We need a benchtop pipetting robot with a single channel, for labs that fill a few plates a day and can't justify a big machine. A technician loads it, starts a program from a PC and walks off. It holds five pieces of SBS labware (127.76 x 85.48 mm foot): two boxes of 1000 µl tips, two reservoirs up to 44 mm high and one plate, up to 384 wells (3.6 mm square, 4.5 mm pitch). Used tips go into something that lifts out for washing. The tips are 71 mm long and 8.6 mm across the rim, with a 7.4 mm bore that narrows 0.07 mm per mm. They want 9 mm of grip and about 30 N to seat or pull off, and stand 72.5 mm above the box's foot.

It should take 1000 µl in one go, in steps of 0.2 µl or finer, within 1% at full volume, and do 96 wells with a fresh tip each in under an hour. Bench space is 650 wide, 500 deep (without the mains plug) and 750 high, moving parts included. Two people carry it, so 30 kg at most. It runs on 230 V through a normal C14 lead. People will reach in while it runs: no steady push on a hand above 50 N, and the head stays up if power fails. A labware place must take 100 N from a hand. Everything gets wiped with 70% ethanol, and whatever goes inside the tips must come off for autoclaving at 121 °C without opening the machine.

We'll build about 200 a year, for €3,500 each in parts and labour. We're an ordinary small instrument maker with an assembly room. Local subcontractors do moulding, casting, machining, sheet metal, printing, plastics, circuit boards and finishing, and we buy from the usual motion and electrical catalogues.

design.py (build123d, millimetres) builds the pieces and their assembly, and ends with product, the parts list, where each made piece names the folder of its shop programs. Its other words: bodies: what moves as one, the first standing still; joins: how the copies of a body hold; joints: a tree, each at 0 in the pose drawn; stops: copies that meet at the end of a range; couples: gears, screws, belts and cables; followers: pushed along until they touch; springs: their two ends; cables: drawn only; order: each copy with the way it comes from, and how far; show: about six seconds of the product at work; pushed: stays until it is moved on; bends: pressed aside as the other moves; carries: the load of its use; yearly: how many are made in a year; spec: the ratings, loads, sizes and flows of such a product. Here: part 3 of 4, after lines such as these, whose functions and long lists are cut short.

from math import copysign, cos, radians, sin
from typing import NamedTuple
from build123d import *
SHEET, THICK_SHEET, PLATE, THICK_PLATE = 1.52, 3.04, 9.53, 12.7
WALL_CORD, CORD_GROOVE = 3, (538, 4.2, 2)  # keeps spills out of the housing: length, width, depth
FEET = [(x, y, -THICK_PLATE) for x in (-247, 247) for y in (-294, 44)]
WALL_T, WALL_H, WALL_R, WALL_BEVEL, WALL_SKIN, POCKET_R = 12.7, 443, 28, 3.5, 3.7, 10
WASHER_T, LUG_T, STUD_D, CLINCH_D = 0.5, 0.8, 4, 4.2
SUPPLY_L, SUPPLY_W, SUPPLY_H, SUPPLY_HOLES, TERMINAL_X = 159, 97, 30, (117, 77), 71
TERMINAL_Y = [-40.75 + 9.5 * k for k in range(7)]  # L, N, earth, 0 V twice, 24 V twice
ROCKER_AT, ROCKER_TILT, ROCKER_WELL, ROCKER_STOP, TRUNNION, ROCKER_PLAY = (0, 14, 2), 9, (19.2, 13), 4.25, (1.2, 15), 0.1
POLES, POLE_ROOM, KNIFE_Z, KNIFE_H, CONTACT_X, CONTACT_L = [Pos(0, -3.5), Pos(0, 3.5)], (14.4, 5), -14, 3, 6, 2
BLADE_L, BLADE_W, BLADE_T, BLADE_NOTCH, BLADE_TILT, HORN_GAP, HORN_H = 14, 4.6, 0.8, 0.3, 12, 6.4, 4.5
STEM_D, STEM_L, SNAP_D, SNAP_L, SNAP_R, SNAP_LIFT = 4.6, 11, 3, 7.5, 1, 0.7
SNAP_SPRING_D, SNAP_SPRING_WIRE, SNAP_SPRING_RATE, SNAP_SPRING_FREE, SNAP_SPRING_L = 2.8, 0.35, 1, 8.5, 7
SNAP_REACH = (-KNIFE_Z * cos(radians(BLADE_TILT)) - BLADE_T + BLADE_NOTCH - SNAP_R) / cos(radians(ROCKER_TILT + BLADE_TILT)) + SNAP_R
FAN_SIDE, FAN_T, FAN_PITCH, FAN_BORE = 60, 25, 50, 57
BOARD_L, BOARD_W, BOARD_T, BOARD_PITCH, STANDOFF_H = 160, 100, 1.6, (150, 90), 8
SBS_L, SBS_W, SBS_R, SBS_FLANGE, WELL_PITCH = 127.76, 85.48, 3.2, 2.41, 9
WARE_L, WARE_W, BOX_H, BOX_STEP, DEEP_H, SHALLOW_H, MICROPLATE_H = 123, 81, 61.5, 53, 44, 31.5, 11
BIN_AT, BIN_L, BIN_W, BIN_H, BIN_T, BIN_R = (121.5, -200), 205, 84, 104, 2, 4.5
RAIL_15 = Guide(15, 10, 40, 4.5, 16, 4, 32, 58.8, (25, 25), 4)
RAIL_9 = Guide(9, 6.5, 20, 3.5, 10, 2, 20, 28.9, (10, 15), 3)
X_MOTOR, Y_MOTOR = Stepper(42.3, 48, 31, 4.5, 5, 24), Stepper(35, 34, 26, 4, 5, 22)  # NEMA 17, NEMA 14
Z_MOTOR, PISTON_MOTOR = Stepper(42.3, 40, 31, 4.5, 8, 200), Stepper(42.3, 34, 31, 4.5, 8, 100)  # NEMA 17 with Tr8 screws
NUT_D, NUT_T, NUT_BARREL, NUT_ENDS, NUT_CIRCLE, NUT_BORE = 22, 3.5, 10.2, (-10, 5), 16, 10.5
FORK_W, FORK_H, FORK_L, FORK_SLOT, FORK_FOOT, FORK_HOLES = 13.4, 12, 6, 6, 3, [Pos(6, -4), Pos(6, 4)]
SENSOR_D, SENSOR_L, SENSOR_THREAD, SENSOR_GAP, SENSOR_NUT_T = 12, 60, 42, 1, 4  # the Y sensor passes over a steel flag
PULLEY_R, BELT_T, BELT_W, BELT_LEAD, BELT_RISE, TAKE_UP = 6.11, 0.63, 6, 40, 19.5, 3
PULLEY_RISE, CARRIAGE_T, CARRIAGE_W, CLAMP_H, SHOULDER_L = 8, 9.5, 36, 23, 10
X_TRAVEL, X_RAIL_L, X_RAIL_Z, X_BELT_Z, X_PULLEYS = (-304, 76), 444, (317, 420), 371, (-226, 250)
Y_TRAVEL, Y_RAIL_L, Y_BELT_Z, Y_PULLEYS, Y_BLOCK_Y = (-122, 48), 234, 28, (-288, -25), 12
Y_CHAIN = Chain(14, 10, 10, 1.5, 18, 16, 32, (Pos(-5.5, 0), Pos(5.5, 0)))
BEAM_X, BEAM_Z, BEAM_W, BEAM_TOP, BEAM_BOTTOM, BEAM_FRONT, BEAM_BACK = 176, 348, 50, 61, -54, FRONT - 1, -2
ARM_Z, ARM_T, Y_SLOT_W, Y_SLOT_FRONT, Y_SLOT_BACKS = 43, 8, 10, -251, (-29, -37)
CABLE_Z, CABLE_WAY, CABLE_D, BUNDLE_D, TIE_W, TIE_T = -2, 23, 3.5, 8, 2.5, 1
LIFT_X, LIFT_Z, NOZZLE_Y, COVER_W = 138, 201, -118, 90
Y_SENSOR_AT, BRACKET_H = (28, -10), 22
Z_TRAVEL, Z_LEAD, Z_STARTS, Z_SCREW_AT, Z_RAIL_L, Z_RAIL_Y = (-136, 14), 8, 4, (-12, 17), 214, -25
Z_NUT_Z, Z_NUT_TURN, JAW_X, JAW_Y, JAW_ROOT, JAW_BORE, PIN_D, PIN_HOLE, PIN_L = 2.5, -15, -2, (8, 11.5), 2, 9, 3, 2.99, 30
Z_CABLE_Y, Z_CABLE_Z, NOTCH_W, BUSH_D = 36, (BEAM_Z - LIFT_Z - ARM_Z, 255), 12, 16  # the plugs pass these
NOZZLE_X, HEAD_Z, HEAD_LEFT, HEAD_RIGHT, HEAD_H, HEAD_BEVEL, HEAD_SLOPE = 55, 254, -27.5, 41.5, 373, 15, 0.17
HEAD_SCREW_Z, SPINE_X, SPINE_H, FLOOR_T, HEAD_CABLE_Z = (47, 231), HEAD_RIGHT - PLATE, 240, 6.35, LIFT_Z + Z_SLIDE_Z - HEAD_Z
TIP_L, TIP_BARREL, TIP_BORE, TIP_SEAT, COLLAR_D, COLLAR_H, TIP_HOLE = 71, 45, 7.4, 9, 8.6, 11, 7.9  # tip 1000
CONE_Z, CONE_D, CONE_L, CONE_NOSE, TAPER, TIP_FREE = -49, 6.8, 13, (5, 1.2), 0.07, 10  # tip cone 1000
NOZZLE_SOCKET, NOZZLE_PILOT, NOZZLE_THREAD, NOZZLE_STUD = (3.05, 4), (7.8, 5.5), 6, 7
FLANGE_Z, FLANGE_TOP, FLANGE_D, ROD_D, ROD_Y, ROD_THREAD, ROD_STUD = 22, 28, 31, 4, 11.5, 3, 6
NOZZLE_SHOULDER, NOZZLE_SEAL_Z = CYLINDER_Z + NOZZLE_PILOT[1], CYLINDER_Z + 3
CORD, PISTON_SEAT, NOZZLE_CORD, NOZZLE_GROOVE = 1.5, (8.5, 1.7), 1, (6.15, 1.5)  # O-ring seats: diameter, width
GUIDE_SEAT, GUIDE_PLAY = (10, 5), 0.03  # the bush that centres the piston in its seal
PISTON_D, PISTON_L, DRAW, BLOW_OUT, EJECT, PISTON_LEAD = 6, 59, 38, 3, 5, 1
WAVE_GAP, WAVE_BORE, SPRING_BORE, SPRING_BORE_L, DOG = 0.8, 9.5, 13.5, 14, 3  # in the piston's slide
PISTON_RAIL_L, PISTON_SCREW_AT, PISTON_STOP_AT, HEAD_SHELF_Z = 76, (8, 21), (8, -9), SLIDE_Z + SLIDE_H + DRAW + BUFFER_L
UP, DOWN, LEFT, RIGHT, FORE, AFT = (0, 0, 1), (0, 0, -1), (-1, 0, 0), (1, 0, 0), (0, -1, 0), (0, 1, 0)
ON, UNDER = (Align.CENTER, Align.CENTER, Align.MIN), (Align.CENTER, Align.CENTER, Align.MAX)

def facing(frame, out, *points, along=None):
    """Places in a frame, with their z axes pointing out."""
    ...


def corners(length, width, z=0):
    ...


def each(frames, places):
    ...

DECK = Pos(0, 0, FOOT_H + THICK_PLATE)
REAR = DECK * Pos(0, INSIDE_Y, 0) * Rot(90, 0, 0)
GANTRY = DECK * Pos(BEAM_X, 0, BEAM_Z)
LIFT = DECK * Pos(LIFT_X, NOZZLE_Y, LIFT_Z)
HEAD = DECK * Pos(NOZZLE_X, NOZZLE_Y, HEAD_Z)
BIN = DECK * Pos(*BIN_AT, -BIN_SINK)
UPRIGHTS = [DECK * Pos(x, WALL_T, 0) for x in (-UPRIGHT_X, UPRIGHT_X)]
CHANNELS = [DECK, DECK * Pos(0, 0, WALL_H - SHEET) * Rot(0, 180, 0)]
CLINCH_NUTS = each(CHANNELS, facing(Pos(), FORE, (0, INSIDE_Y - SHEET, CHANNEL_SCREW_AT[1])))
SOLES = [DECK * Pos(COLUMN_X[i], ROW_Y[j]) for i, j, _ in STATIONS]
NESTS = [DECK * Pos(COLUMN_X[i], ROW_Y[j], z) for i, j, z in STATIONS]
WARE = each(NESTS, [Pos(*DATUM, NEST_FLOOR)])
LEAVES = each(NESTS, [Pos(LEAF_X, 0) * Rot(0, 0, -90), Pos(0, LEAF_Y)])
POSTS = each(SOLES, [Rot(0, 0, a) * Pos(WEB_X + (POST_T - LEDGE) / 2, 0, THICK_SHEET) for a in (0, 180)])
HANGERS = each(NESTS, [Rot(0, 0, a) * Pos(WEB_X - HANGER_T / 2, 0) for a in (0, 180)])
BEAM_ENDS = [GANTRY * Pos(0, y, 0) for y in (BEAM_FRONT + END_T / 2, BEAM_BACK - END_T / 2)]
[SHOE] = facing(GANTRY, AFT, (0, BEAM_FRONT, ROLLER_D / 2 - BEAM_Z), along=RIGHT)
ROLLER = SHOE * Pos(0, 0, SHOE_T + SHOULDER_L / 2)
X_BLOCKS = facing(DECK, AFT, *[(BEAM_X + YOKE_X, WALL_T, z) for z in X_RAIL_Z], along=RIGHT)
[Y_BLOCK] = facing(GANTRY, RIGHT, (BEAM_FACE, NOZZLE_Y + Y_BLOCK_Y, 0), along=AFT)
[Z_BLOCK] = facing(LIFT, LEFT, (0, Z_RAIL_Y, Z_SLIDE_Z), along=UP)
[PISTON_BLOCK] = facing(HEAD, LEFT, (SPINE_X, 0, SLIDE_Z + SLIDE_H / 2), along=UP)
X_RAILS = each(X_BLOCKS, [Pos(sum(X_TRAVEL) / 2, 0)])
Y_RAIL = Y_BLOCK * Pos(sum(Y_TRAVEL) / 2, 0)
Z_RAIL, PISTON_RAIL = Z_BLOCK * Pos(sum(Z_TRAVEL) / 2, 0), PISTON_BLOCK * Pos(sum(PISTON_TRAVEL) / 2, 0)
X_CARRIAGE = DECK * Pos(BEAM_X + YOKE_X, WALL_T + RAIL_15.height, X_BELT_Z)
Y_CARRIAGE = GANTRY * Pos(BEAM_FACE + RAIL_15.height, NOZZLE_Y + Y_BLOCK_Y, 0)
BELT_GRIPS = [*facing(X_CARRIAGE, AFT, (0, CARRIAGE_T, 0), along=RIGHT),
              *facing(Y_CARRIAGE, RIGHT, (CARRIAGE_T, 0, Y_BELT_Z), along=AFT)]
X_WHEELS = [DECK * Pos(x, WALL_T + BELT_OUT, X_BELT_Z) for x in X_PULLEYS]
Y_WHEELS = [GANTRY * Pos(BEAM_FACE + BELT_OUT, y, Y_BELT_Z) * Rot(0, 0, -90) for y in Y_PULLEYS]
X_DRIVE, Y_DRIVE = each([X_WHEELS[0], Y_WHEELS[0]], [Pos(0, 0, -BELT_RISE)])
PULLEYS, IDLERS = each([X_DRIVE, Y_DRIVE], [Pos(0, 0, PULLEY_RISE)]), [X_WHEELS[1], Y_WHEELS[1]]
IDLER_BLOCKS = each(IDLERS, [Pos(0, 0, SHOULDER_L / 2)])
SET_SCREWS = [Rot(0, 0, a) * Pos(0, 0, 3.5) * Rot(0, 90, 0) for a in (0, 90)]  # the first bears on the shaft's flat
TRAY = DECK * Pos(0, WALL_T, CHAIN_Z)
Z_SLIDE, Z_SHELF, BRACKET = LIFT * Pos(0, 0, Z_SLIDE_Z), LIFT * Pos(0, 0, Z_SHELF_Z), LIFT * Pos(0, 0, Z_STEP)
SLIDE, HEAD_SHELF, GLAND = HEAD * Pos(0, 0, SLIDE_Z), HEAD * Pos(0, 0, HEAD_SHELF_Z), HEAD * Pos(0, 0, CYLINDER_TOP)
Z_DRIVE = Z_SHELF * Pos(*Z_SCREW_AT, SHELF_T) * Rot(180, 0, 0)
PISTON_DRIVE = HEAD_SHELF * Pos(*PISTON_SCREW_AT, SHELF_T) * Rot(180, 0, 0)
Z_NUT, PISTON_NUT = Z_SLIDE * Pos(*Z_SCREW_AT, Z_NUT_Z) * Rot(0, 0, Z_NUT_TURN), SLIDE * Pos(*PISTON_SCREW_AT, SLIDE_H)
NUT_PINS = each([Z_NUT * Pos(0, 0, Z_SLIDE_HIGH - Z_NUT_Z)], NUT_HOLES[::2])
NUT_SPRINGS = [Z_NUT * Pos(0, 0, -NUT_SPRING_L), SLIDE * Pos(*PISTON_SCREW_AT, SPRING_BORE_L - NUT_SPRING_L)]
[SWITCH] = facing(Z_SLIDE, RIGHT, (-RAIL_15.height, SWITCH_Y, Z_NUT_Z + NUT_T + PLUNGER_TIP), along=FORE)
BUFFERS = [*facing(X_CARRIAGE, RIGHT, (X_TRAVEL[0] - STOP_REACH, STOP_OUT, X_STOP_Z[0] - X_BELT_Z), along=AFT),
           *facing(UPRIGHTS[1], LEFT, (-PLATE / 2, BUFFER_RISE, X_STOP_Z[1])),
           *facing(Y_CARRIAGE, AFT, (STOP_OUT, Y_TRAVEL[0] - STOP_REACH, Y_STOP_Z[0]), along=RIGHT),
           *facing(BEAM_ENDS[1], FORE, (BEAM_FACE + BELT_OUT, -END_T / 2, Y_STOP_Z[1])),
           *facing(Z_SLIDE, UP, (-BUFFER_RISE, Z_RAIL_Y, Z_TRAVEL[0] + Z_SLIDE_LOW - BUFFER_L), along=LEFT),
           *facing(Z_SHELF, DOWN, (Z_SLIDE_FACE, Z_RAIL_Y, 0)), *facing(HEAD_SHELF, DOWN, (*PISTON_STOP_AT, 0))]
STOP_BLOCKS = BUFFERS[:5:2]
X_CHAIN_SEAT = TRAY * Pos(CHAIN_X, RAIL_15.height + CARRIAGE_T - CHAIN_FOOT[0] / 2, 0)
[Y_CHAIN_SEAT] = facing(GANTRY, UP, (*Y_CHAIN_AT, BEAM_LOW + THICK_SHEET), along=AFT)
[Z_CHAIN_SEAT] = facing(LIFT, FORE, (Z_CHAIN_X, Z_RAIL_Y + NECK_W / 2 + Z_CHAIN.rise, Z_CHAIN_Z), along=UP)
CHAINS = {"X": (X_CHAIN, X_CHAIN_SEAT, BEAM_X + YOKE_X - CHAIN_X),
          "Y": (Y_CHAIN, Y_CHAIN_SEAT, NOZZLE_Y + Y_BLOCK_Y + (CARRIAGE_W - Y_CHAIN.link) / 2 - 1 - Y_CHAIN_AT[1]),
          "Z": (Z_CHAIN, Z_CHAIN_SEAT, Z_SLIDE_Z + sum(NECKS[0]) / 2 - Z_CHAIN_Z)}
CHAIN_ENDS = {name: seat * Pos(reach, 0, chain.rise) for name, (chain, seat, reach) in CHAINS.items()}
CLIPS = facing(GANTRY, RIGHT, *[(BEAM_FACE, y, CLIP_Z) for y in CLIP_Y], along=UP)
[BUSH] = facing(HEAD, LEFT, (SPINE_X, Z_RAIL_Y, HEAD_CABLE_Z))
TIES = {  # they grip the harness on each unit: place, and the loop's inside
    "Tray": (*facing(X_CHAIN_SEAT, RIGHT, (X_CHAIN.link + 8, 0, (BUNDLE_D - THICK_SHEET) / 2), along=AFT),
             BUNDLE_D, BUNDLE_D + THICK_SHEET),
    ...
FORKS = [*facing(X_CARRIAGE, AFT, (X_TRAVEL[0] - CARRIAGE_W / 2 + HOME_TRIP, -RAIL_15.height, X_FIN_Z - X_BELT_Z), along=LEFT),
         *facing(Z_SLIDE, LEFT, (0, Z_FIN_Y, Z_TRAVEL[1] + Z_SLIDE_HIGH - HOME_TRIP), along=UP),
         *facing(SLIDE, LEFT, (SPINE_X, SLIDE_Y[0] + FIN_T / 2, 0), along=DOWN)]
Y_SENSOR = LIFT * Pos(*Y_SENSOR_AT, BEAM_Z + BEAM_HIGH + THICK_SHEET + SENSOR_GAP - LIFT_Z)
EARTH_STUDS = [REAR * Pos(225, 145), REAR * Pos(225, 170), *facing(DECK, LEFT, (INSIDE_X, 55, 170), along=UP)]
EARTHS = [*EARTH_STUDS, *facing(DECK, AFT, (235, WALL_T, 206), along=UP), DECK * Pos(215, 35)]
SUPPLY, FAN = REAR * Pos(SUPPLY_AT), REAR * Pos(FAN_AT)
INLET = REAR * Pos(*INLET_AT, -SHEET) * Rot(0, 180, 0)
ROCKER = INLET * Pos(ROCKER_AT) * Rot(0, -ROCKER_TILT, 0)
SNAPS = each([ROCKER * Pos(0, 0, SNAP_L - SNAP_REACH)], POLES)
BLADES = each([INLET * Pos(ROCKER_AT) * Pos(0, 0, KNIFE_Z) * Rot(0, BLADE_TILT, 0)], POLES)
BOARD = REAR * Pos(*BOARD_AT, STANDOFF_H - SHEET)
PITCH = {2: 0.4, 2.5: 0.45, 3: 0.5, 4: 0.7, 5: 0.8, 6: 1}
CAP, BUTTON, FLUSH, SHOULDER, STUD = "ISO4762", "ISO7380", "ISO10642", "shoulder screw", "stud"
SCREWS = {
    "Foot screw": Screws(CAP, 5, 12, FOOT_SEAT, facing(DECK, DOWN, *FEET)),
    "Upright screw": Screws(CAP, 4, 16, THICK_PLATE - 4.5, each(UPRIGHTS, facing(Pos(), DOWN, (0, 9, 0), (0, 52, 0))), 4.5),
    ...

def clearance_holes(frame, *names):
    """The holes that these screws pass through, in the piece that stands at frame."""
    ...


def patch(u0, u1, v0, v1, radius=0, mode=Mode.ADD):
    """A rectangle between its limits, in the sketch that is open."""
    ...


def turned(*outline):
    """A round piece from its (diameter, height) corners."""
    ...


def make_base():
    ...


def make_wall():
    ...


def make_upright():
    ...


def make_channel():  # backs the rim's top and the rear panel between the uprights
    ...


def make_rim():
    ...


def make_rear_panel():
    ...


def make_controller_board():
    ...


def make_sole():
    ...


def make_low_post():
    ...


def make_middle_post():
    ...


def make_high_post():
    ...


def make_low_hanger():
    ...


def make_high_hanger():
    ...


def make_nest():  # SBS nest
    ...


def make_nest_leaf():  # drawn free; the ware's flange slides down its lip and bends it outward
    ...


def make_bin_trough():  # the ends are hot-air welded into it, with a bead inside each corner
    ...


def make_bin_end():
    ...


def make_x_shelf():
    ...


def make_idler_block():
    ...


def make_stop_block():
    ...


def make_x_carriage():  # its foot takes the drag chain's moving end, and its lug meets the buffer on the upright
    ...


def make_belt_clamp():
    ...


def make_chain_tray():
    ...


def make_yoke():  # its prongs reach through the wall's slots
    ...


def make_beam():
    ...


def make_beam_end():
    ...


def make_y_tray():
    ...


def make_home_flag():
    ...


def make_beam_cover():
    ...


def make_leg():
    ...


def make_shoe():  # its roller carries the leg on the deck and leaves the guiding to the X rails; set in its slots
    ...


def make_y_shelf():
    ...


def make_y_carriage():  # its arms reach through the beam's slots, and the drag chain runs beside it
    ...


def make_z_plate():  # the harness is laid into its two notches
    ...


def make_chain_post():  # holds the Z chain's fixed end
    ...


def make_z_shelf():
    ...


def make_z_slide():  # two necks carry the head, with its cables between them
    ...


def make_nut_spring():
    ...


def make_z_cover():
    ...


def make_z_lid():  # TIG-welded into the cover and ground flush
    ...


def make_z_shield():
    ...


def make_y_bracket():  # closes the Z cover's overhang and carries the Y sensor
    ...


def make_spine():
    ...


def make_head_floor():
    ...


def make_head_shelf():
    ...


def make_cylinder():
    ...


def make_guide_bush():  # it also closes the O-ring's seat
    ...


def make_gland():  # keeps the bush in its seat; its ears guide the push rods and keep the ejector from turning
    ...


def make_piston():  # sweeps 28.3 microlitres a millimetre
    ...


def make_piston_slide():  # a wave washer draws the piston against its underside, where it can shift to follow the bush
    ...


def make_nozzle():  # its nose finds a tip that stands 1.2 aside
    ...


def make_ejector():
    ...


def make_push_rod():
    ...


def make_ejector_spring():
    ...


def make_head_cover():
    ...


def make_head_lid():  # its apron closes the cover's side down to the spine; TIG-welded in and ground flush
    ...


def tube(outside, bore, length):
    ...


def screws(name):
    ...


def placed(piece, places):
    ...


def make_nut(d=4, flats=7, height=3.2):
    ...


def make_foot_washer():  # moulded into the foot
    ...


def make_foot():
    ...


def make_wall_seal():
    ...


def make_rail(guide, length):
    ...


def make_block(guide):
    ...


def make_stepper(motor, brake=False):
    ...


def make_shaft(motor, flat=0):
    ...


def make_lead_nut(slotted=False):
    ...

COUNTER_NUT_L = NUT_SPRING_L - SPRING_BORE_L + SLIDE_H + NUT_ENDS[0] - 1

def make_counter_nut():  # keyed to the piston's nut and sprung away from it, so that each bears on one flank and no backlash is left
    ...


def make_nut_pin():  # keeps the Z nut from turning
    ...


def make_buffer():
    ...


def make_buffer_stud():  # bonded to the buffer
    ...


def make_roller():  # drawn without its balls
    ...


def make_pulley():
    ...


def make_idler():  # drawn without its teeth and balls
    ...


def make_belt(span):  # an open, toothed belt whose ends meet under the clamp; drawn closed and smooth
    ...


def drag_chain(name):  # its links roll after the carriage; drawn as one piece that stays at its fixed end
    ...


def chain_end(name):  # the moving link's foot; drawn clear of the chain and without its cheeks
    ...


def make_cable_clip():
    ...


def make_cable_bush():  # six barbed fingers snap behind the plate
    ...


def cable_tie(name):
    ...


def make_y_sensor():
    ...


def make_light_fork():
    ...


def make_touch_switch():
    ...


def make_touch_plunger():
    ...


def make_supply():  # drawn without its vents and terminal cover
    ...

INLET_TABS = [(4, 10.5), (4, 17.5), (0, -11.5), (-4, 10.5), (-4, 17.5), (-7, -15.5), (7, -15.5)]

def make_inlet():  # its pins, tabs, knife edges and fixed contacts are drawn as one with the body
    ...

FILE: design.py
def make_rocker():
    with BuildPart() as rocker:
        with BuildSketch(Plane.XZ):
            Polygon((-8.2, -3), (8.2, -3), (8.8, 3.2), (0, 1.8), (-8.8, 3.2), align=None)
        extrude(amount=6.3, both=True)
        Cylinder(TRUNNION[0] / 2, TRUNNION[1], rotation=(90, 0, 0))
        with Locations(*POLES):
            Cylinder(STEM_D / 2, STEM_L, align=UNDER)
            with Locations((0, 0, SNAP_L + SNAP_SPRING_L - SNAP_REACH)):
                Cylinder((SNAP_D + ROCKER_PLAY) / 2, SNAP_REACH, align=UNDER, mode=Mode.SUBTRACT)
    return rocker.part


def make_rocker_spring():
    return tube(SNAP_SPRING_D, SNAP_SPRING_D - 2 * SNAP_SPRING_WIRE, SNAP_SPRING_L)


def make_rocker_plunger():
    with BuildPart() as plunger:
        Cylinder(SNAP_R, SNAP_L - SNAP_R, align=UNDER)
        with Locations((0, 0, SNAP_R - SNAP_L)):
            Sphere(SNAP_R)
        Cylinder(SNAP_D / 2, SNAP_L - 2 * SNAP_R, align=UNDER)
    return plunger.part


def make_contact_blade():  # the rocker's stem swings between its horns, and tears a stuck contact open
    with BuildPart() as blade:
        with BuildSketch(Plane.XZ):
            patch(-BLADE_L / 2, BLADE_L / 2, -BLADE_NOTCH, BLADE_T - BLADE_NOTCH)
            with GridLocations(HORN_GAP + BLADE_T, 0, 2, 1):
                patch(-BLADE_T / 2, BLADE_T / 2, 0, HORN_H)
            Polygon((0, 0), (-BLADE_NOTCH, -BLADE_NOTCH), (BLADE_NOTCH, -BLADE_NOTCH), align=None, mode=Mode.SUBTRACT)
        extrude(amount=BLADE_W / 2, both=True)
    return blade.part


def make_fan():
    with BuildPart() as frame:
        with BuildSketch():
            RectangleRounded(FAN_SIDE, FAN_SIDE, 4)
            Circle(FAN_BORE / 2, mode=Mode.SUBTRACT)
        extrude(amount=FAN_T)
        add(turned((0, 0), (31, 0), (31, 3), (8, 3), (8, 20), (0, 20)))
        with PolarLocations(22, 3):
            Box(15, 3, 3, align=ON)
        clearance_holes(FAN, "Fan screw")
    return frame.part


def make_fan_rotor():
    with BuildPart() as rotor:
        add(turned((8.1, 3.5), (31, 3.5), (31, 24), (0, 24), (0, 20.1), (8.1, 20.1)))
        with Locations((0, 0, 14)), PolarLocations(20, 7):
            Box(13, 18, 1, rotation=(50, 0, 0))
    return rotor.part


def make_earth_lug():
    with BuildPart() as lug:
        with BuildSketch():
            SlotCenterPoint((-6, 0), (0, 0), 8)
            Circle(4.3 / 2, mode=Mode.SUBTRACT)
        extrude(amount=LUG_T)
    return lug.part


# Labware

def sbs_body(height):
    with BuildPart() as body:
        with BuildSketch():
            RectangleRounded(SBS_L, SBS_W, SBS_R)
        extrude(amount=SBS_FLANGE)
        with BuildSketch():
            RectangleRounded(WARE_L, WARE_W, 2)
        extrude(amount=height)
    return body.part


def make_tip():  # holds 1200 microlitres below the cone
    neck = TIP_HOLE - 0.4
    return turned((TIP_BORE, 0), (TIP_BORE - TAPER * CONE_L, -CONE_L), (5.2, -TIP_BARREL), (0.7, -TIP_L), (1.4, -TIP_L),
                  (6.1, -TIP_BARREL), (neck, -COLLAR_H), (COLLAR_D, -COLLAR_H), (COLLAR_D, 0))


def make_tip_box():
    with BuildPart() as box:
        add(sbs_body(BOX_STEP))
        with BuildSketch():
            RectangleRounded(WARE_L - 3, WARE_W - 3, 2)
        extrude(amount=BOX_H)
        Box(WARE_L - 6, WARE_W - 6, BOX_H - 2, align=ON, mode=Mode.SUBTRACT)
        with GridLocations(WELL_PITCH, WELL_PITCH, 12, 8):
            Hole(TIP_HOLE / 2)
    return box.part


def make_racked_tips():  # 88 loose tips, as the first column is used up; drawn as one copy
    with BuildPart() as tips:
        with Locations((WELL_PITCH / 2, 0, BOX_H + COLLAR_H)), GridLocations(WELL_PITCH, WELL_PITCH, 11, 8):
            add(make_tip())
    return tips.part


def make_reservoir(height):
    with BuildPart() as reservoir:
        add(sbs_body(height))
        with BuildSketch(Plane.XZ), GridLocations(WELL_PITCH, 0, 12, 1):
            Polygon((0, 2), (4.1, 6), (4.1, height), (-4.1, height), (-4.1, 6), align=None)
        extrude(amount=WARE_W / 2 - 2, both=True, mode=Mode.SUBTRACT)
        with GridLocations(WARE_L - 7.5, 0, 2, 1):  # hollow ends
            Box(5, WARE_W - 4, height - 1.2, align=ON, mode=Mode.SUBTRACT)
    return reservoir.part


def make_microplate():
    with BuildPart() as plate:
        add(sbs_body(MICROPLATE_H))
        with Locations((0, 0, 1.5)), GridLocations(WELL_PITCH / 2, WELL_PITCH / 2, 24, 16):
            Box(3.6, 3.6, MICROPLATE_H, align=ON, mode=Mode.SUBTRACT)
    return plate.part


if __name__ == "__main__":
    assembly = Compound(children=[
        DECK * make_base(),  # Base-1
        *placed(make_foot(), facing(DECK, UP, *FEET)),  # Foot
        *placed(make_foot_washer(), facing(DECK, UP, *FEET)),  # Foot washer
        DECK * make_wall(),  # Wall-1
        DECK * Pos(0, WALL_T / 2, WALL_CORD / 2 - CORD_GROOVE[2]) * make_wall_seal(),  # Wall seal-1
        *placed(make_upright(), UPRIGHTS),  # Upright
        *placed(make_channel(), CHANNELS),  # Channel
        *placed(turned((3, -0.9), (CLINCH_D, -0.9), (CLINCH_D, 0), (6.3, 0), (6.3, 1.5), (3, 1.5)), CLINCH_NUTS),  # Clinch nut
        DECK * make_rim(),  # Rim-1
        REAR * make_rear_panel(),  # Rear panel-1
        SUPPLY * make_supply(),  # Power supply-1
        *placed(tube(7, 3.2, WASHER_T), each(SCREWS["Supply screw"].seats, [Pos(0, 0, SHEET)])),  # Supply washer
        INLET * make_inlet(),  # Mains inlet-1
        *placed(make_nut(3, 5.5, 2.4), each(SCREWS["Inlet screw"].seats, [Rot(180, 0, 0)])),  # Inlet nut
        ROCKER * make_rocker(),  # Rocker-1
        *placed(make_rocker_spring(), SNAPS),  # Rocker spring
        *placed(make_rocker_plunger(), SNAPS),  # Rocker plunger
        *placed(make_contact_blade(), BLADES),  # Contact blade
        FAN * make_fan(),  # Fan-1
        FAN * make_fan_rotor(),  # Fan rotor-1
        *placed(make_nut(), each([FAN], corners(FAN_PITCH, FAN_PITCH, FAN_T))),  # Fan nut
        *placed(tube(STUD_D, 0, 10), each(EARTH_STUDS, [Pos(0, 0, -SHEET)])),  # Earth stud
        *placed(make_earth_lug(), EARTHS),  # Earth lug
        *placed(tube(8, 4.3, WASHER_T), each(EARTHS, [Pos(0, 0, LUG_T)])),  # Earth washer
        *placed(make_nut(), each(EARTH_STUDS, [Pos(0, 0, WASHER_T + LUG_T)])),  # Earth nut
        BOARD * make_controller_board(),  # Controller board-1
        *placed(tube(CLINCH_D, 3, STANDOFF_H), each([BOARD], corners(*BOARD_PITCH, -STANDOFF_H))),  # Standoff
        *placed(make_sole(), SOLES),  # Sole
        *placed(make_low_post(), POSTS[:4]),  # Low post
        *placed(make_middle_post(), POSTS[4:6]),  # Middle post
        *placed(make_high_post(), POSTS[6:]),  # High post
        *placed(make_low_hanger(), HANGERS[:6]),  # Low hanger
        *placed(make_high_hanger(), HANGERS[6:]),  # High hanger
        *placed(make_nest(), NESTS),  # Nest
        *placed(make_nest_leaf(), LEAVES),  # Nest leaf
        *placed(make_tip_box(), (WARE[0], WARE[2])),  # Tip box
        *placed(make_racked_tips(), (WARE[0], WARE[2])),  # Racked tips
        WARE[1] * make_reservoir(DEEP_H),  # Deep reservoir-1
        WARE[3] * make_microplate(),  # Microplate-1
        WARE[4] * make_reservoir(SHALLOW_H),  # Shallow reservoir-1
        BIN * make_bin_trough(),  # Bin trough-1
        *placed(make_bin_end(), [BIN * Pos(s * (BIN_L - BIN_T) / 2, 0) for s in (-1, 1)]),  # Bin end
        *placed(make_rail(RAIL_15, X_RAIL_L), X_RAILS),  # X rail
        *placed(make_block(RAIL_15), X_BLOCKS),  # X block
        Y_RAIL * make_rail(RAIL_15, Y_RAIL_L),  # Y rail-1
        Y_BLOCK * make_block(RAIL_15),  # Y block-1
        Z_RAIL * make_rail(RAIL_15, Z_RAIL_L),  # Z rail-1
        Z_BLOCK * make_block(RAIL_15),  # Z block-1
        PISTON_RAIL * make_rail(RAIL_9, PISTON_RAIL_L),  # Piston rail-1
        PISTON_BLOCK * make_block(RAIL_9),  # Piston block-1
        *placed(make_stop_block(), STOP_BLOCKS),  # Stop block
        *placed(make_buffer(), BUFFERS),  # Buffer
        *placed(make_buffer_stud(), BUFFERS),  # Buffer stud
        X_DRIVE * make_x_shelf(),  # X shelf-1
        X_DRIVE * make_stepper(X_MOTOR),  # X motor-1
        X_DRIVE * make_shaft(X_MOTOR, 0.5),  # X shaft-1
        Y_DRIVE * make_y_shelf(),  # Y shelf-1
        Y_DRIVE * make_stepper(Y_MOTOR),  # Y motor-1
        Y_DRIVE * make_shaft(Y_MOTOR, 0.5),  # Y shaft-1
        *placed(make_pulley(), PULLEYS),  # Pulley
        *placed(tube(3, 0, -5), each(PULLEYS, [SET_SCREWS[0] * Pos(0, 0, 7), SET_SCREWS[1] * Pos(0, 0, 7.5)])),  # Set screw
        *placed(make_idler_block(), IDLER_BLOCKS),  # Idler block
        *placed(make_idler(), IDLERS),  # Idler
        *screws("Idler axle"),  # Idler axle
        X_WHEELS[0] * make_belt(X_PULLEYS[1] - X_PULLEYS[0]),  # X belt-1
        Y_WHEELS[0] * make_belt(Y_PULLEYS[0] - Y_PULLEYS[1]),  # Y belt-1
        *placed(make_belt_clamp(), BELT_GRIPS),  # Belt clamp
        TRAY * make_chain_tray(),  # Chain tray-1
        GANTRY * make_y_tray(),  # Y tray-1
        Z_CHAIN_SEAT * make_chain_post(),  # Chain post-1
        X_CHAIN_SEAT * drag_chain("X"),  # X chain-1
        Y_CHAIN_SEAT * drag_chain("Y"),  # Y chain-1
        Z_CHAIN_SEAT * drag_chain("Z"),  # Z chain-1
        CHAIN_ENDS["X"] * chain_end("X"),  # X chain end-1
        CHAIN_ENDS["Y"] * chain_end("Y"),  # Y chain end-1
        CHAIN_ENDS["Z"] * chain_end("Z"),  # Z chain end-1
        *placed(make_cable_clip(), CLIPS),  # Cable clip
        BUSH * make_cable_bush(),  # Cable bush-1
        cable_tie("Tray"),  # Tray tie-1
        cable_tie("Yoke"),  # Yoke tie-1
        cable_tie("Arm"),  # Arm tie-1
        cable_tie("Spine"),  # Spine tie-1
        BRACKET * make_y_bracket(),  # Y bracket-1
        *placed(make_light_fork(), FORKS),  # Home sensor
        Y_SENSOR * make_y_sensor(),  # Y sensor-1
        *placed(make_nut(SENSOR_D, 17, SENSOR_NUT_T), [BRACKET * Pos(*Y_SENSOR_AT, z) for z in (-SENSOR_NUT_T, SHEET)]),  # Y sensor nut
        X_CARRIAGE * make_x_carriage(),  # X carriage-1
        GANTRY * make_yoke(),  # Yoke-1
        GANTRY * make_beam(),  # Beam-1
        *placed(make_beam_end(), BEAM_ENDS),  # Beam end
        GANTRY * make_beam_cover(),  # Beam cover-1
        GANTRY * make_home_flag(),  # Home flag-1
        GANTRY * make_leg(),  # Leg-1
        SHOE * make_shoe(),  # Shoe-1
        ROLLER * make_roller(),  # Roller-1
        Y_CARRIAGE * make_y_carriage(),  # Y carriage-1
        LIFT * make_z_plate(),  # Z plate-1
        Z_SHELF * make_z_shelf(),  # Z shelf-1
        Z_DRIVE * make_stepper(Z_MOTOR, brake=True),  # Z motor-1
        Z_DRIVE * make_shaft(Z_MOTOR),  # Z lead screw-1
        Z_NUT * make_lead_nut(),  # Z nut-1
        *placed(make_nut_pin(), each(NUT_PINS, [Pos(0, 0, -PIN_L)])),  # Nut pin
        *placed(make_nut_spring(), NUT_SPRINGS),  # Nut spring
        SWITCH * make_touch_switch(),  # Touch switch-1
        SWITCH * make_touch_plunger(),  # Touch plunger-1
        Z_SLIDE * make_z_slide(),  # Z slide-1
        LIFT * make_z_shield(),  # Z shield-1
        LIFT * make_z_cover(),  # Z cover-1
        LIFT * make_z_lid(),  # Z lid-1
        HEAD * make_spine(),  # Spine-1
        HEAD * make_head_floor(),  # Head floor-1
        HEAD_SHELF * make_head_shelf(),  # Head shelf-1
        PISTON_DRIVE * make_stepper(PISTON_MOTOR),  # Piston motor-1
        PISTON_DRIVE * make_shaft(PISTON_MOTOR),  # Piston lead screw-1
        PISTON_NUT * make_lead_nut(slotted=True),  # Piston nut-1
        NUT_SPRINGS[1] * make_counter_nut(),  # Counter nut-1
        SLIDE * make_piston_slide(),  # Piston slide-1
        SLIDE * make_piston(),  # Piston-1
        SLIDE * Pos(0, 0, SHOULDER_L - WAVE_GAP) * tube(9, 4.3, 0.5),  # Wave washer-1
        HEAD * make_cylinder(),  # Cylinder-1
        GLAND * make_gland(),  # Gland-1

        GLAND * Pos(0, 0, -GUIDE_SEAT[1]) * make_guide_bush(),  # Guide bush-1
        GLAND * Pos(0, 0, -GUIDE_SEAT[1] - PISTON_SEAT[1] / 2) * Torus((PISTON_D + CORD) / 2, CORD / 2),  # Piston seal-1
        HEAD * Pos(0, 0, NOZZLE_SEAL_Z) * Torus((NOZZLE_THREAD + NOZZLE_CORD) / 2, NOZZLE_CORD / 2),  # Nozzle seal-1
        HEAD * make_nozzle(),  # Nozzle-1
        HEAD * make_ejector(),  # Ejector-1
        *[HEAD * Pos(0, y, FLANGE_TOP) * make_push_rod() for y in (-ROD_Y, ROD_Y)],  # Push rod
        HEAD * Pos(0, 0, FLOOR_T) * make_ejector_spring(),  # Ejector spring-1
        HEAD * make_head_cover(),  # Head cover-1
        HEAD * make_head_lid(),  # Head lid-1
        HEAD * Pos(0, 0, CONE_Z + TIP_SEAT) * make_tip(),  # Tip-1
        *screws("Foot screw"),  # Foot screw
        *screws("Upright screw"),  # Upright screw
        *screws("Wall screw"),  # Wall screw
        *screws("Left rim screw"),  # Left rim screw
        *screws("Right rim screw"),  # Right rim screw
        *screws("Rear screw"),  # Rear screw
        *screws("Middle rear screw"),  # Middle rear screw
        *screws("Channel screw"),  # Channel screw
        *screws("Earth screw"),  # Earth screw
        *screws("Supply screw"),  # Supply screw
        *screws("Inlet screw"),  # Inlet screw
        *screws("Fan screw"),  # Fan screw
        *screws("Board screw"),  # Board screw
        *screws("Sole screw"),  # Sole screw
        *screws("Post screw"),  # Post screw
        *screws("Web screw"),  # Web screw
        *screws("Nest screw"),  # Nest screw
        *screws("Leaf screw"),  # Leaf screw
        *screws("X rail screw"),  # X rail screw
        *screws("Y rail screw"),  # Y rail screw
        *screws("Z rail screw"),  # Z rail screw
        *screws("Piston rail screw"),  # Piston rail screw
        *screws("Stop block screw"),  # Stop block screw
        *screws("Fork screw"),  # Fork screw
        *screws("Roller axle"),  # Roller axle
        *screws("X carriage screw"),  # X carriage screw
        *screws("Y carriage screw"),  # Y carriage screw
        *screws("Z slide screw"),  # Z slide screw
        *screws("Piston slide screw"),  # Piston slide screw
        *screws("Shoe screw"),  # Shoe screw
        *screws("X motor screw"),  # X motor screw
        *screws("Y motor screw"),  # Y motor screw
        *screws("Z motor screw"),  # Z motor screw
        *screws("Piston motor screw"),  # Piston motor screw
        *screws("X shelf screw"),  # X shelf screw
        *screws("Y shelf screw"),  # Y shelf screw
        *screws("Z shelf screw"),  # Z shelf screw
        *screws("Head shelf screw"),  # Head shelf screw
        *screws("Idler block screw"),  # Idler block screw
        *screws("Clamp screw"),  # Clamp screw
        *screws("Tray screw"),  # Tray screw
        *screws("Y tray screw"),  # Y tray screw
        *screws("X chain screw"),  # X chain screw
        *screws("Y chain screw"),  # Y chain screw
        *screws("Z chain screw"),  # Z chain screw
        *screws("X chain end screw"),  # X chain end screw
        *screws("Y chain end screw"),  # Y chain end screw
        *screws("Z chain end screw"),  # Z chain end screw
        *screws("Chain post screw"),  # Chain post screw
        *screws("Clip screw"),  # Clip screw
        *screws("Y bracket screw"),  # Y bracket screw
        *screws("Yoke screw"),  # Yoke screw
        *screws("Beam screw"),  # Beam screw
        *screws("Short beam screw"),  # Short beam screw
        *screws("Nose screw"),  # Nose screw
        *screws("Leg screw"),  # Leg screw
        *screws("Beam cover screw"),  # Beam cover screw
        *screws("Flag screw"),  # Flag screw
        *screws("Z plate screw"),  # Z plate screw
        *screws("Switch screw"),  # Switch screw
        *screws("Piston nut screw"),  # Piston nut screw
        *screws("Shield screw"),  # Shield screw
        *screws("Shield foot screw"),  # Shield foot screw
        *screws("Z front screw"),  # Z front screw
        *screws("Z back screw"),  # Z back screw
        *screws("Spine screw"),  # Spine screw
        *screws("Floor screw"),  # Floor screw
        *screws("Cylinder screw"),  # Cylinder screw
        *screws("Gland screw"),  # Gland screw
        *screws("Piston screw"),  # Piston screw
        *screws("Head cover screw"),  # Head cover screw
    ])


def made(material, finish, *names, **more):
    return {name: {"folder": name.lower().replace(" ", "_"), "material": material, "finish": finish, **more} for name in names}


def bought(name, material, finish, grams, **more):
    return {"bought": name, "material": material, "finish": finish, "grams": grams, **more}


def thread(male, d, pitch, start, end, place=Pos()):
    return {"male": male, "d": d, "pitch": pitch, "from": at(place, 0, 0, start), "to": at(place, 0, 0, end)}


def at(frame, x=0, y=0, z=0):
    return [round(v, 3) for v in (frame * Pos(x, y, z)).position]


def guide_unit(name, guide, length):
    kind, kn, grams, per_mm = ("15, long", 6.37, 92, 1.06) if guide is RAIL_15 else ("9, standard", 1.86, 16, 0.38)
    unit = f"profile rail and carriage miniature {kind}, {length} long, {kn} kN"
    holes = [thread(False, 3, 0.5, 0, -guide.thread, place) for place in corners(*guide.holes, guide.height)]
    return {f"{name} rail": bought(unit, "bearing steel", "ground steel", round(per_mm * length)),
            f"{name} block": bought(unit, "bearing steel", "ground steel", grams, threads=holes)}


def motor_unit(name, motor, unit, grams, pitch=0):
    length, holes = motor.shaft_l, [thread(False, 3, 0.5, 0, -motor.thread, place) for place in corners(motor.pitch, motor.pitch)]
    body = {f"{name} motor": bought(unit, "laminated steel", "black paint", grams, threads=holes)}
    if not pitch:
        return {**body, f"{name} shaft": bought(unit, "stainless steel 303", "ground steel", 4)}
    return {**body,
            f"{name} lead screw": bought(unit, "stainless steel 304", "rolled steel", length // 3, threads=[thread(True, 8, pitch, 3, length)]),
            f"{name} nut": bought(unit, "brass", "brass", 14, threads=[thread(False, 8, pitch, *NUT_ENDS)])}


def chain_unit(name, links, grams):
    c = CHAINS[name][0]
    unit = f"drag chain {c.height - 2 * c.wall:g} x {c.inside} inside, R {c.radius}, {links} links that snap open, and two end brackets"
    return {f"{name} chain": bought(unit, "pa6 glass filled", "black plastic", grams),
            f"{name} chain end": bought(unit, "pa6 glass filled", "black plastic", grams / 40)}


def some(name, *numbers):
    return [f"{name}-{k}" for k in numbers]


def every(*names):
    """All copies of these screws; of any other piece, the first."""
    return [f"{name}-{k + 1}" for name in names for k in range(len(SCREWS[name].seats) if name in SCREWS else 1)]


def put(copies, way, travel=60):
    return {"put": every(copies) if isinstance(copies, str) else copies, "from": way, "travel": travel}


def drive_in(name, *numbers):
    """The step that drives a set of screws, or some of them."""
    s = SCREWS[name]
    way = Plane(s.seats[numbers[0] - 1 if numbers else 0]).z_dir
    return put(some(name, *numbers) or every(name), [round(v) for v in way], s.length + 2)


def fit(copies, way, *names):
    return [put(copies, way), *[drive_in(name) for name in names]]


def group(name, first, *steps):
    return {"group": name, "steps": [{"put": [first]}, *steps]}


def fit_guide(name, blocks, guide, travel):
    """Rails and blocks go on together; the blocks are pushed aside for the screws under them."""
    screw, reach, plane = f"{name} rail screw", guide.block_l / 2 + 4, Plane(blocks[0])
    under = {k: abs(plane.to_local_coords(seat.position).X) < reach for k, seat in enumerate(SCREWS[screw].seats, 1)}
    way, shift = [round(v) for v in plane.z_dir], [round(v * copysign(2 * reach, sum(travel))) for v in plane.x_dir]
    numbers = range(1, len(blocks) + 1)
    return [*[put([f"{name} rail-{k}", f"{name} block-{k}"], way) for k in numbers],
            drive_in(screw, *[k for k in under if not under[k]]),
            {**drive_in(screw, *[k for k in under if under[k]]), "aside": dict.fromkeys(some(f"{name} block", *numbers), shift)}]


def fit_buffer(k):
    return {**drive_in("Buffer stud", k), "put": [f"Buffer stud-{k}", f"Buffer-{k}"]}


def fit_stop(k, way):
    return [put([f"Stop block-{k}"], way), drive_in("Stop block screw", 2 * k - 1, 2 * k), fit_buffer(2 * k - 1)]


def fit_fork(k, way):
    return [put([f"Home sensor-{k}"], way), drive_in("Fork screw", 2 * k - 1, 2 * k)]


def fit_chain(name, way):
    return [*fit(f"{name} chain end", way, f"{name} chain end screw"), put(f"{name} chain", way),
            {**drive_in(f"{name} chain screw"), "travel": 20}]


def fit_belt(name, k, way):
    return [put([f"Pulley-{k}"], UP, 20), put([f"Set screw-{2 * k - 1}"], RIGHT if name == "X" else FORE, 8),
            put([f"Set screw-{2 * k}"], way, 8),
            group(f"{name} idler", f"Idler block-{k}", put([f"Idler-{k}"], DOWN), put([f"Idler axle-{k}"], DOWN)),
            put([f"@{name} idler"], way), drive_in("Idler block screw", 2 * k - 1, 2 * k),
            *fit(f"{name} carriage", way, f"{name} carriage screw"),
            {"put": [f"{name} belt-1"], "in_place": "threaded"},
            put([f"Belt clamp-{k}"], way), drive_in("Clamp screw", 2 * k - 1, 2 * k)]


def fit_channel(k, way):
    return [group(f"channel {k}", f"Channel-{k}", put([f"Clinch nut-{k}"], FORE, 5)),
            put([f"@channel {k}"], way), drive_in("Channel screw", 2 * k - 1, 2 * k)]


def fit_earth(k, way):
    """A lug on metal that was masked from its coat, and a lock washer; on a stud with a nut, or under a screw."""
    rings = [put([f"Earth lug-{k}"], way, 10), put([f"Earth washer-{k}"], way, 10)]
    if k > len(EARTH_STUDS):
        return [*rings, drive_in("Earth screw", k - len(EARTH_STUDS))]
    return [put([f"Earth stud-{k}"], [-v for v in way], 12), *rings, put([f"Earth nut-{k}"], way, 10)]


def tie_up(name):
    return {"put": [f"{name} tie-1"], "in_place": "tied"}


def fit_carrier(k):
    posts = some("Low post", 1, 2, 3, 4) + some("Middle post", 1, 2) + some("High post", 1, 2, 3, 4)
    hangers = some("Low hanger", *range(1, 7)) + some("High hanger", 1, 2, 3, 4)
    pair, four = slice(2 * k - 2, 2 * k), range(4 * k - 3, 4 * k + 1)
    return [group(f"carrier {k}", f"Sole-{k}", put(posts[pair], UP), drive_in("Post screw", *four),
                  put(hangers[pair], UP), drive_in("Web screw", *four[:2]), drive_in("Web screw", *four[2:])),
            put([f"@carrier {k}"], UP, 30), drive_in("Sole screw", 2 * k - 1, 2 * k),
            group(f"nest {k}", f"Nest-{k}", put([f"Nest leaf-{2 * k - 1}"], RIGHT, 10), drive_in("Leaf screw", *four[:2]),
                  put([f"Nest leaf-{2 * k}"], AFT, 10), drive_in("Leaf screw", *four[2:])),
            put([f"@nest {k}"], UP, 30), drive_in("Nest screw", *four)]


def joint(name, kind, on, place, axis, limits=None, **more):
    """A joint, named after the body that it moves."""
    return {"name": name, "type": kind, "on": on, "moves": name, "at": at(place), "axis": axis,
            **({"range": sorted(limits)} if limits else {}), **more}


RATIO = {"X": -BELT_LEAD / 360, "Y": BELT_LEAD / 360, "Z": -Z_LEAD / 360, "Piston": -PISTON_LEAD / 360}  # mm a degree


def turns(**travel):
    """The motors' angles that move the axes so far."""
    return {f"{name} motor": mm / RATIO[name] for name, mm in travel.items()}


def motor_joint(name, on, place, travel, **more):
    return joint(f"{name} motor", "hinge", on, place, UP, [mm / RATIO[name] for mm in travel], **more)


def act(name, moves, grip, place, by, *curve, source="worked"):
    return {"act": name, "joint": moves, "from": curve[0][0], "to": curve[-1][0], "grip": grip, "at": place, "hold": "Base-1",
            "by": by, "curve": curve, "source": source}


def lift_ware(name, k, height, weight):
    """The leaves of its nest rub on the ware's flange until that has left their lips."""
    body, (ware, *_) = list(LABWARE.items())[k]
    rubs = [[leaf, ware] for leaf in some("Nest leaf", 2 * k + 1, 2 * k + 2)]
    return act(name, body, ware, at(WARE[k], 0, -WARE_W / 2, height), rubs, [0, weight + 3], [2, weight + 3], [5, weight], [15, weight])


def wire(d, colour, *points):
    return {"d": d, "finish": f"{colour} plastic", "through": list(points)}


def plug(place, pin=0):
    """A lead leaves its plug on the board and turns along it."""
    x, y = place[0] + 2.5 * pin, place[1]
    return [["frame", at(BOARD, x, y, BOARD_T), FORE], ["frame", at(BOARD, x, y + 12, 22), UP]]


def terminal(k, way=LEFT):
    return ["frame", at(SUPPLY, TERMINAL_X, TERMINAL_Y[k], 19.5), way]


def inlet_tab(k, way=FORE):
    return ["frame", at(INLET, *INLET_TABS[k], -32), way]


def lug(k, into=True):
    return ["frame", at(EARTHS[k], -13, 0, LUG_T), [round(-v if into else v) for v in Plane(EARTHS[k]).z_dir]]


def along_x(body, place, sign=1):
    return [body, at(place), [round(sign * v) for v in Plane(place).x_dir]]


def through_chain(name, fixed, moving):
    c, seat, _ = CHAINS[name]
    return [*[along_x(fixed, seat * Pos(x, 0, c.height / 2), -1) for x in (c.link, 0)],
            along_x(moving, CHAIN_ENDS[name] * Pos(c.link / 2, 0, -2 * c.wall - c.height / 2))]


def fork_lead(k, body):
    return along_x(body, FORKS[k] * Pos(1.5 * FORK_L, 0, FORK_FOOT / 2), -1)


def to_beam(lane):
    """The harness runs through the X chain, then side by side along the lower prong, through the wall's slot, into the beam."""
    x, z = (CABLE_D - BEAM_W) / 2, CABLE_Z + 2.9 * (lane - 3.5)
    return [["frame", at(DECK, -95, 58, 195), RIGHT], ["frame", at(DECK, 60, 58, 198), RIGHT], ["frame", at(DECK, 82, 45, 214), FORE],
            ["frame", at(TIES["Tray"][0], y=THICK_SHEET / 2), LEFT], *through_chain("X", "frame", "gantry"),
            ["gantry", at(GANTRY, -8, 36, -22), UP], ["gantry", at(GANTRY, -16, 24, z), LEFT], ["gantry", at(GANTRY, x, 17, z), FORE],
            ["gantry", at(GANTRY, x, -10, z), FORE], ["gantry", at(GANTRY, -16, -17, z), RIGHT]]


TO_LIFT = [["gantry", at(GANTRY, -7, -18, -20), DOWN], ["gantry", at(Y_CHAIN_SEAT, 95, 0, Y_CHAIN.height / 2), FORE],
           *through_chain("Y", "gantry", "lift"), ["lift", at(Y_CARRIAGE, 12, 29, -20), DOWN],
           ["lift", at(Y_CARRIAGE, -4, (CARRIAGE_W + BUNDLE_D) / 2, -ARM_Z), LEFT], ["lift", at(LIFT, 0, Z_CABLE_Y, Z_CABLE_Z[0]), LEFT],
           *[["lift", at(LIFT, -8, 40, z), UP] for z in (120, 165)]]
TO_TOP = [*TO_LIFT, ["lift", at(LIFT, -8, 40, 240), UP]]
TO_SHELF = [*TO_TOP, *[["lift", at(LIFT, x, Z_CABLE_Y, Z_CABLE_Z[1]), RIGHT] for x in (0, PLATE)], ["lift", at(Z_SHELF, 22, 30), UP]]
TO_SLIDE = [*TO_LIFT, *through_chain("Z", "lift", "head")]
TO_HEAD = [*TO_SLIDE, *[["head", at(BUSH, z=z), LEFT] for z in (-PLATE - 4, 2)]]

TIP_BOX = "box of 96 pipette tips 1000 microlitres, 71 long, SBS footprint"
INLET_UNIT = ("IEC appliance inlet with two-pole rocker switch and fuse, C14, 10 A, screwed; "  # fuse 5 x 20, T 4 A
              f"springs: wire {SNAP_SPRING_WIRE}, free length {SNAP_SPRING_FREE}, {SNAP_SPRING_RATE} N/mm")
INLET_PARTS = [*every("Mains inlet", "Rocker"), *some("Rocker spring", 1, 2), *some("Rocker plunger", 1, 2), *some("Contact blade", 1, 2)]
SNAP_PAIRS = [[f"Rocker plunger-{k}", f"Contact blade-{k}"] for k in (1, 2)]
PISTON_UNIT = "stepper motor NEMA 17 with Tr8x1 screw and two-part anti-backlash nut, 0.26 N m at 1.2 A, 24 V 6 W"
Z_UNIT = "stepper motor NEMA 17 with Tr8x8 screw, nut and spring-applied brake, 0.42 N m at 1.7 A, 24 V 12 W"
BUFFER_UNIT = "polyurethane stop buffer 10 x 10, 90 Shore A, one stud M4 x 8"
SWITCH_UNIT = "microswitch 12.8 x 6.5 x 5.8, pin plunger, 0.1 A 30 V, solder"
FOOT_UNIT = "tapered rubber foot with steel washer, 30 x 15, for M5, 21 kg"
FAN_UNIT = "cooling fan 60 square, 25 thick, 24 V 2 W"
LABWARE = {"front tips": ["Tip box-1", "Racked tips-1"], "deep reservoir": ["Deep reservoir-1"],
           "rear tips": ["Tip box-2", "Racked tips-2"], "microplate": ["Microplate-1"], "shallow reservoir": ["Shallow reservoir-1"]}
HEAD_AWAY = {"gantry": -250, **turns(X=-250)}


def over(place, columns=0, rows=0):
    """The motors' angles that bring the nozzle over a piece of ware, so many wells from its middle."""
    x, y, _ = at(place, columns * WELL_PITCH, rows * WELL_PITCH)
    return turns(X=x - NOZZLE_X, Y=y - NOZZLE_Y)


product = {
    "name": "Benchtop single-channel pipetting robot",
    "yearly": 200,
    "pieces": {
        **made("aluminium tooling plate", "#383838 paint", "Wall"),
        **made("aluminium 6061-T6", "aluminium", "Base", "Upright", "Sole", "Low post", "Middle post", "High post", "Low hanger",
               "High hanger", "Nest", "X shelf", "Y shelf", "Idler block", "Stop block", "Belt clamp", "X carriage", "Yoke", "Beam",
               "Beam end", "Y tray", "Leg", "Shoe", "Y carriage", "Z plate", "Chain post", "Z shelf", "Z slide", "Spine", "Head floor",
               "Head shelf", "Piston slide", "Cylinder", "Gland", "Ejector"),
        **made("aluminium 5052-H32", "aluminium", "Beam cover", "Chain tray", "Y bracket", "Channel"),
        **made("aluminium 5052-H32", "white paint", "Rim", "Head cover", "Head lid"),
        **made("aluminium 5052-H32", "#808082 paint", "Z cover", "Z shield", "Z lid"),
        **made("aluminium 5052-H32", "#383838 paint", "Rear panel"),
        **made("stainless steel 316", "stainless steel", "Piston", "Nozzle"),
        **made("stainless steel 304", "stainless steel", "Push rod", "Ejector spring", "Nut spring"),
        **made("stainless spring steel 301", "stainless steel", "Nest leaf", flexible=True),
        **made("mild steel S235", "zinc steel", "Home flag"),
        **made("acetal (POM)", "white plastic", "Guide bush"),
        **made("PP", "clear", "Bin trough", "Bin end"),
        **made("FR4", "green", "Controller board"),
        **{name: {"bought": f"{s.standard} M{s.d}x{s.length}", "finish": "stainless steel"}
           for name, s in SCREWS.items() if s.standard in (CAP, BUTTON, FLUSH)},
        **{name: bought(f"shoulder screw {s.d + 1} x {SHOULDER_L}, M{s.d}, 12.9", "alloy steel 12.9", "blackened steel", s.d ** 2 / 4,
                        threads=[thread(True, s.d, PITCH[s.d], -s.d / 2, -s.length)]) for name, s in SCREWS.items() if s.standard == SHOULDER},
        **{name: {"bought": "ISO4032 M4"} for name in ("Fan nut", "Earth nut")},
        **guide_unit("X", RAIL_15, X_RAIL_L), **guide_unit("Y", RAIL_15, Y_RAIL_L), **guide_unit("Z", RAIL_15, Z_RAIL_L),
        **guide_unit("Piston", RAIL_9, PISTON_RAIL_L),
        **motor_unit("X", X_MOTOR, "stepper motor NEMA 17, 48 long, 0.55 N m at 2 A, 24 V 10 W", 366),
        **motor_unit("Y", Y_MOTOR, "stepper motor NEMA 14, 34 long, 0.18 N m at 1 A, 24 V 5 W", 170),
        **motor_unit("Z", Z_MOTOR, Z_UNIT, 424, Z_LEAD / Z_STARTS), **motor_unit("Piston", PISTON_MOTOR, PISTON_UNIT, 220, PISTON_LEAD),
        **chain_unit("X", 16, 65), **chain_unit("Y", 10, 22), **chain_unit("Z", 9, 18),
        "Counter nut": bought(PISTON_UNIT, "brass", "brass", 6, threads=[thread(False, 8, PISTON_LEAD, -3, COUNTER_NUT_L)]),
        "Home sensor": bought("slotted optical sensor, L-shaped, 13.4 x 12 x 12, slot 6, PNP, 24 V 0.4 W", "pbt", "black plastic", 2),
        "Y sensor": bought("inductive proximity sensor M12x1 x 60, flush, senses steel at 2 mm, PNP, 24 V 0.3 W", "brass, nickel plated",
                           "nickel", 29, threads=[thread(True, SENSOR_D, 1, 0, SENSOR_THREAD)]),
        "Y sensor nut": bought("thin nut M12x1", "brass, nickel plated", "nickel", 3, threads=[thread(False, SENSOR_D, 1, 0, SENSOR_NUT_T)]),
        "Touch switch": bought(SWITCH_UNIT, "pbt", "black plastic", 0.5),
        "Touch plunger": bought(SWITCH_UNIT, "pbt", "white plastic", 0.02),
        "Inlet nut": {"bought": "ISO4032 M3"},
        "Nut pin": {"bought": f"ISO2338 {PIN_D}x{PIN_L}"},
        "Wave washer": {"bought": "DIN137 M4"},
        "Set screw": {"bought": "ISO4026 M3x5"},
        "Standoff": {"bought": "STANDOFF M3x8"},
        "Earth stud": {"bought": "STUD M4x10"},
        "Clinch nut": {"bought": "CLINCH M3"},
        "Supply washer": {"bought": "ISO7089 M3"},
        "Piston seal": {"bought": "ORING 6x1.5", "material": "rubber FKM"},
        "Nozzle seal": {"bought": "ORING 6x1", "material": "rubber FKM"},
        "Foot": bought(FOOT_UNIT, "rubber", "black rubber", 10),
        "Foot washer": bought(FOOT_UNIT, "zinc steel", "zinc steel", 0.8),
        "Wall seal": bought("silicone sponge cord 3, 536 long", "silicone foam", "black rubber", 2),
        "Buffer": bought(BUFFER_UNIT, "rubber PU", "black rubber", 0.8),
        "Buffer stud": bought(BUFFER_UNIT, "zinc steel", "zinc steel", 1.4, threads=[thread(True, 4, 0.7, 0, -8)]),
        "Roller": bought("guide roller 20 x 8 with polyurethane tyre, ball bearings, bore 5", "bearing steel", "black rubber", 9),
        "Pulley": bought("timing pulley GT2, 20 teeth, 6 mm belt, bore 5", "aluminium 6061", "aluminium", 6,
                         threads=[thread(False, 3, 0.5, 2.5, 8, place) for place in SET_SCREWS]),
        "Idler": bought("idler pulley GT2, 20 teeth, 6 mm belt, ball bearings, bore 5", "aluminium 6061", "aluminium", 5),
        "X belt": bought("timing belt round-tooth 2 mm, 6 wide, open, 992 long", "rubber", "black rubber", 7, flexible=True),
        "Y belt": bought("timing belt round-tooth 2 mm, 6 wide, open, 566 long", "rubber", "black rubber", 4, flexible=True),
        "Power supply": bought("enclosed power supply 24 V 150 W, 6.5 A, 159 x 97 x 30", "aluminium", "aluminium", 480,
                               threads=[thread(False, 3, 0.5, 0, 2, place) for place in corners(*SUPPLY_HOLES)]),
        "Mains inlet": bought(INLET_UNIT, "pa6", "black plastic", 27),
        "Rocker": bought(INLET_UNIT, "pc", "red plastic", 1.5),
        "Rocker spring": bought(INLET_UNIT, "spring steel", "steel", 0.07),
        "Rocker plunger": bought(INLET_UNIT, "pa6", "white plastic", 0.05),
        "Contact blade": bought(INLET_UNIT, "brass", "silver", 0.7),
        "Fan": bought(FAN_UNIT, "pbt, glass-filled", "black plastic", 38),
        "Fan rotor": bought(FAN_UNIT, "pbt, glass-filled", "dark grey plastic", 26),
        "Cable bush": bought("nylon snap-in cable bush for a 16 hole, bore 14, grip 9.5", "pa6", "black plastic", 0.6),
        "Cable clip": bought("nylon P-clip 3.5 mm, 10 wide, M4, black", "pa6", "black plastic", 0.4),
        **{f"{name} tie": bought("nylon cable tie 2.5 wide, 160 long", "pa6", "black plastic", 0.4, flexible=True) for name in TIES},
        "Earth washer": bought("toothed lock washer M4, DIN 6797 A", "spring steel", "zinc steel", 0.1),
        "Earth lug": bought("ring terminal M4, bare", "copper", "tin", 1),
        "Tip": bought("pipette tip 1000 microlitres, 71 long", "PP medical", "light grey plastic", 0.7, prop=True),
        "Tip box": bought(TIP_BOX, "PP medical", "black plastic", 70, prop=True),
        "Racked tips": bought(TIP_BOX, "PP medical", "clear", 50, prop=True),
        "Deep reservoir": bought("12-channel reservoir, SBS, 44 high", "PP medical", "clear", 70, prop=True),
        "Shallow reservoir": bought("12-channel reservoir, SBS, 31.5 high", "PP medical", "clear", 55, prop=True),
        "Microplate": bought("384-well low-profile microplate, SBS", "PP medical", "translucent white plastic", 35, prop=True),
    },
    "bodies": {
        "frame": ["Base-1"],
        "gantry": [*every("X carriage", "Yoke", "Beam", "Beam cover", "Leg", "Shoe", "Roller axle", "Y rail", "Y shelf", "Y motor",
                          "Y belt", "Belt clamp", "Home flag", "X carriage screw", "Yoke screw", "Beam screw", "Nose screw",
                          "Leg screw", "Shoe screw", "Y rail screw", "Y shelf screw", "Y motor screw", "Beam cover screw", "Flag screw",
                          "Short beam screw", "X chain end", "X chain end screw", "Yoke tie", "Y tray", "Y tray screw", "Y chain",
                          "Y chain screw", "Clip screw"),
                   *some("X block", 1, 2), *some("Beam end", 1, 2), *some("Clamp screw", 1, 2), *some("Cable clip", 1, 2),
                   "Idler block-2", "Idler axle-2", *some("Idler block screw", 3, 4),
                   "Stop block-2", *some("Stop block screw", 3, 4), *some("Buffer", 3, 4), *some("Buffer stud", 3, 4)],
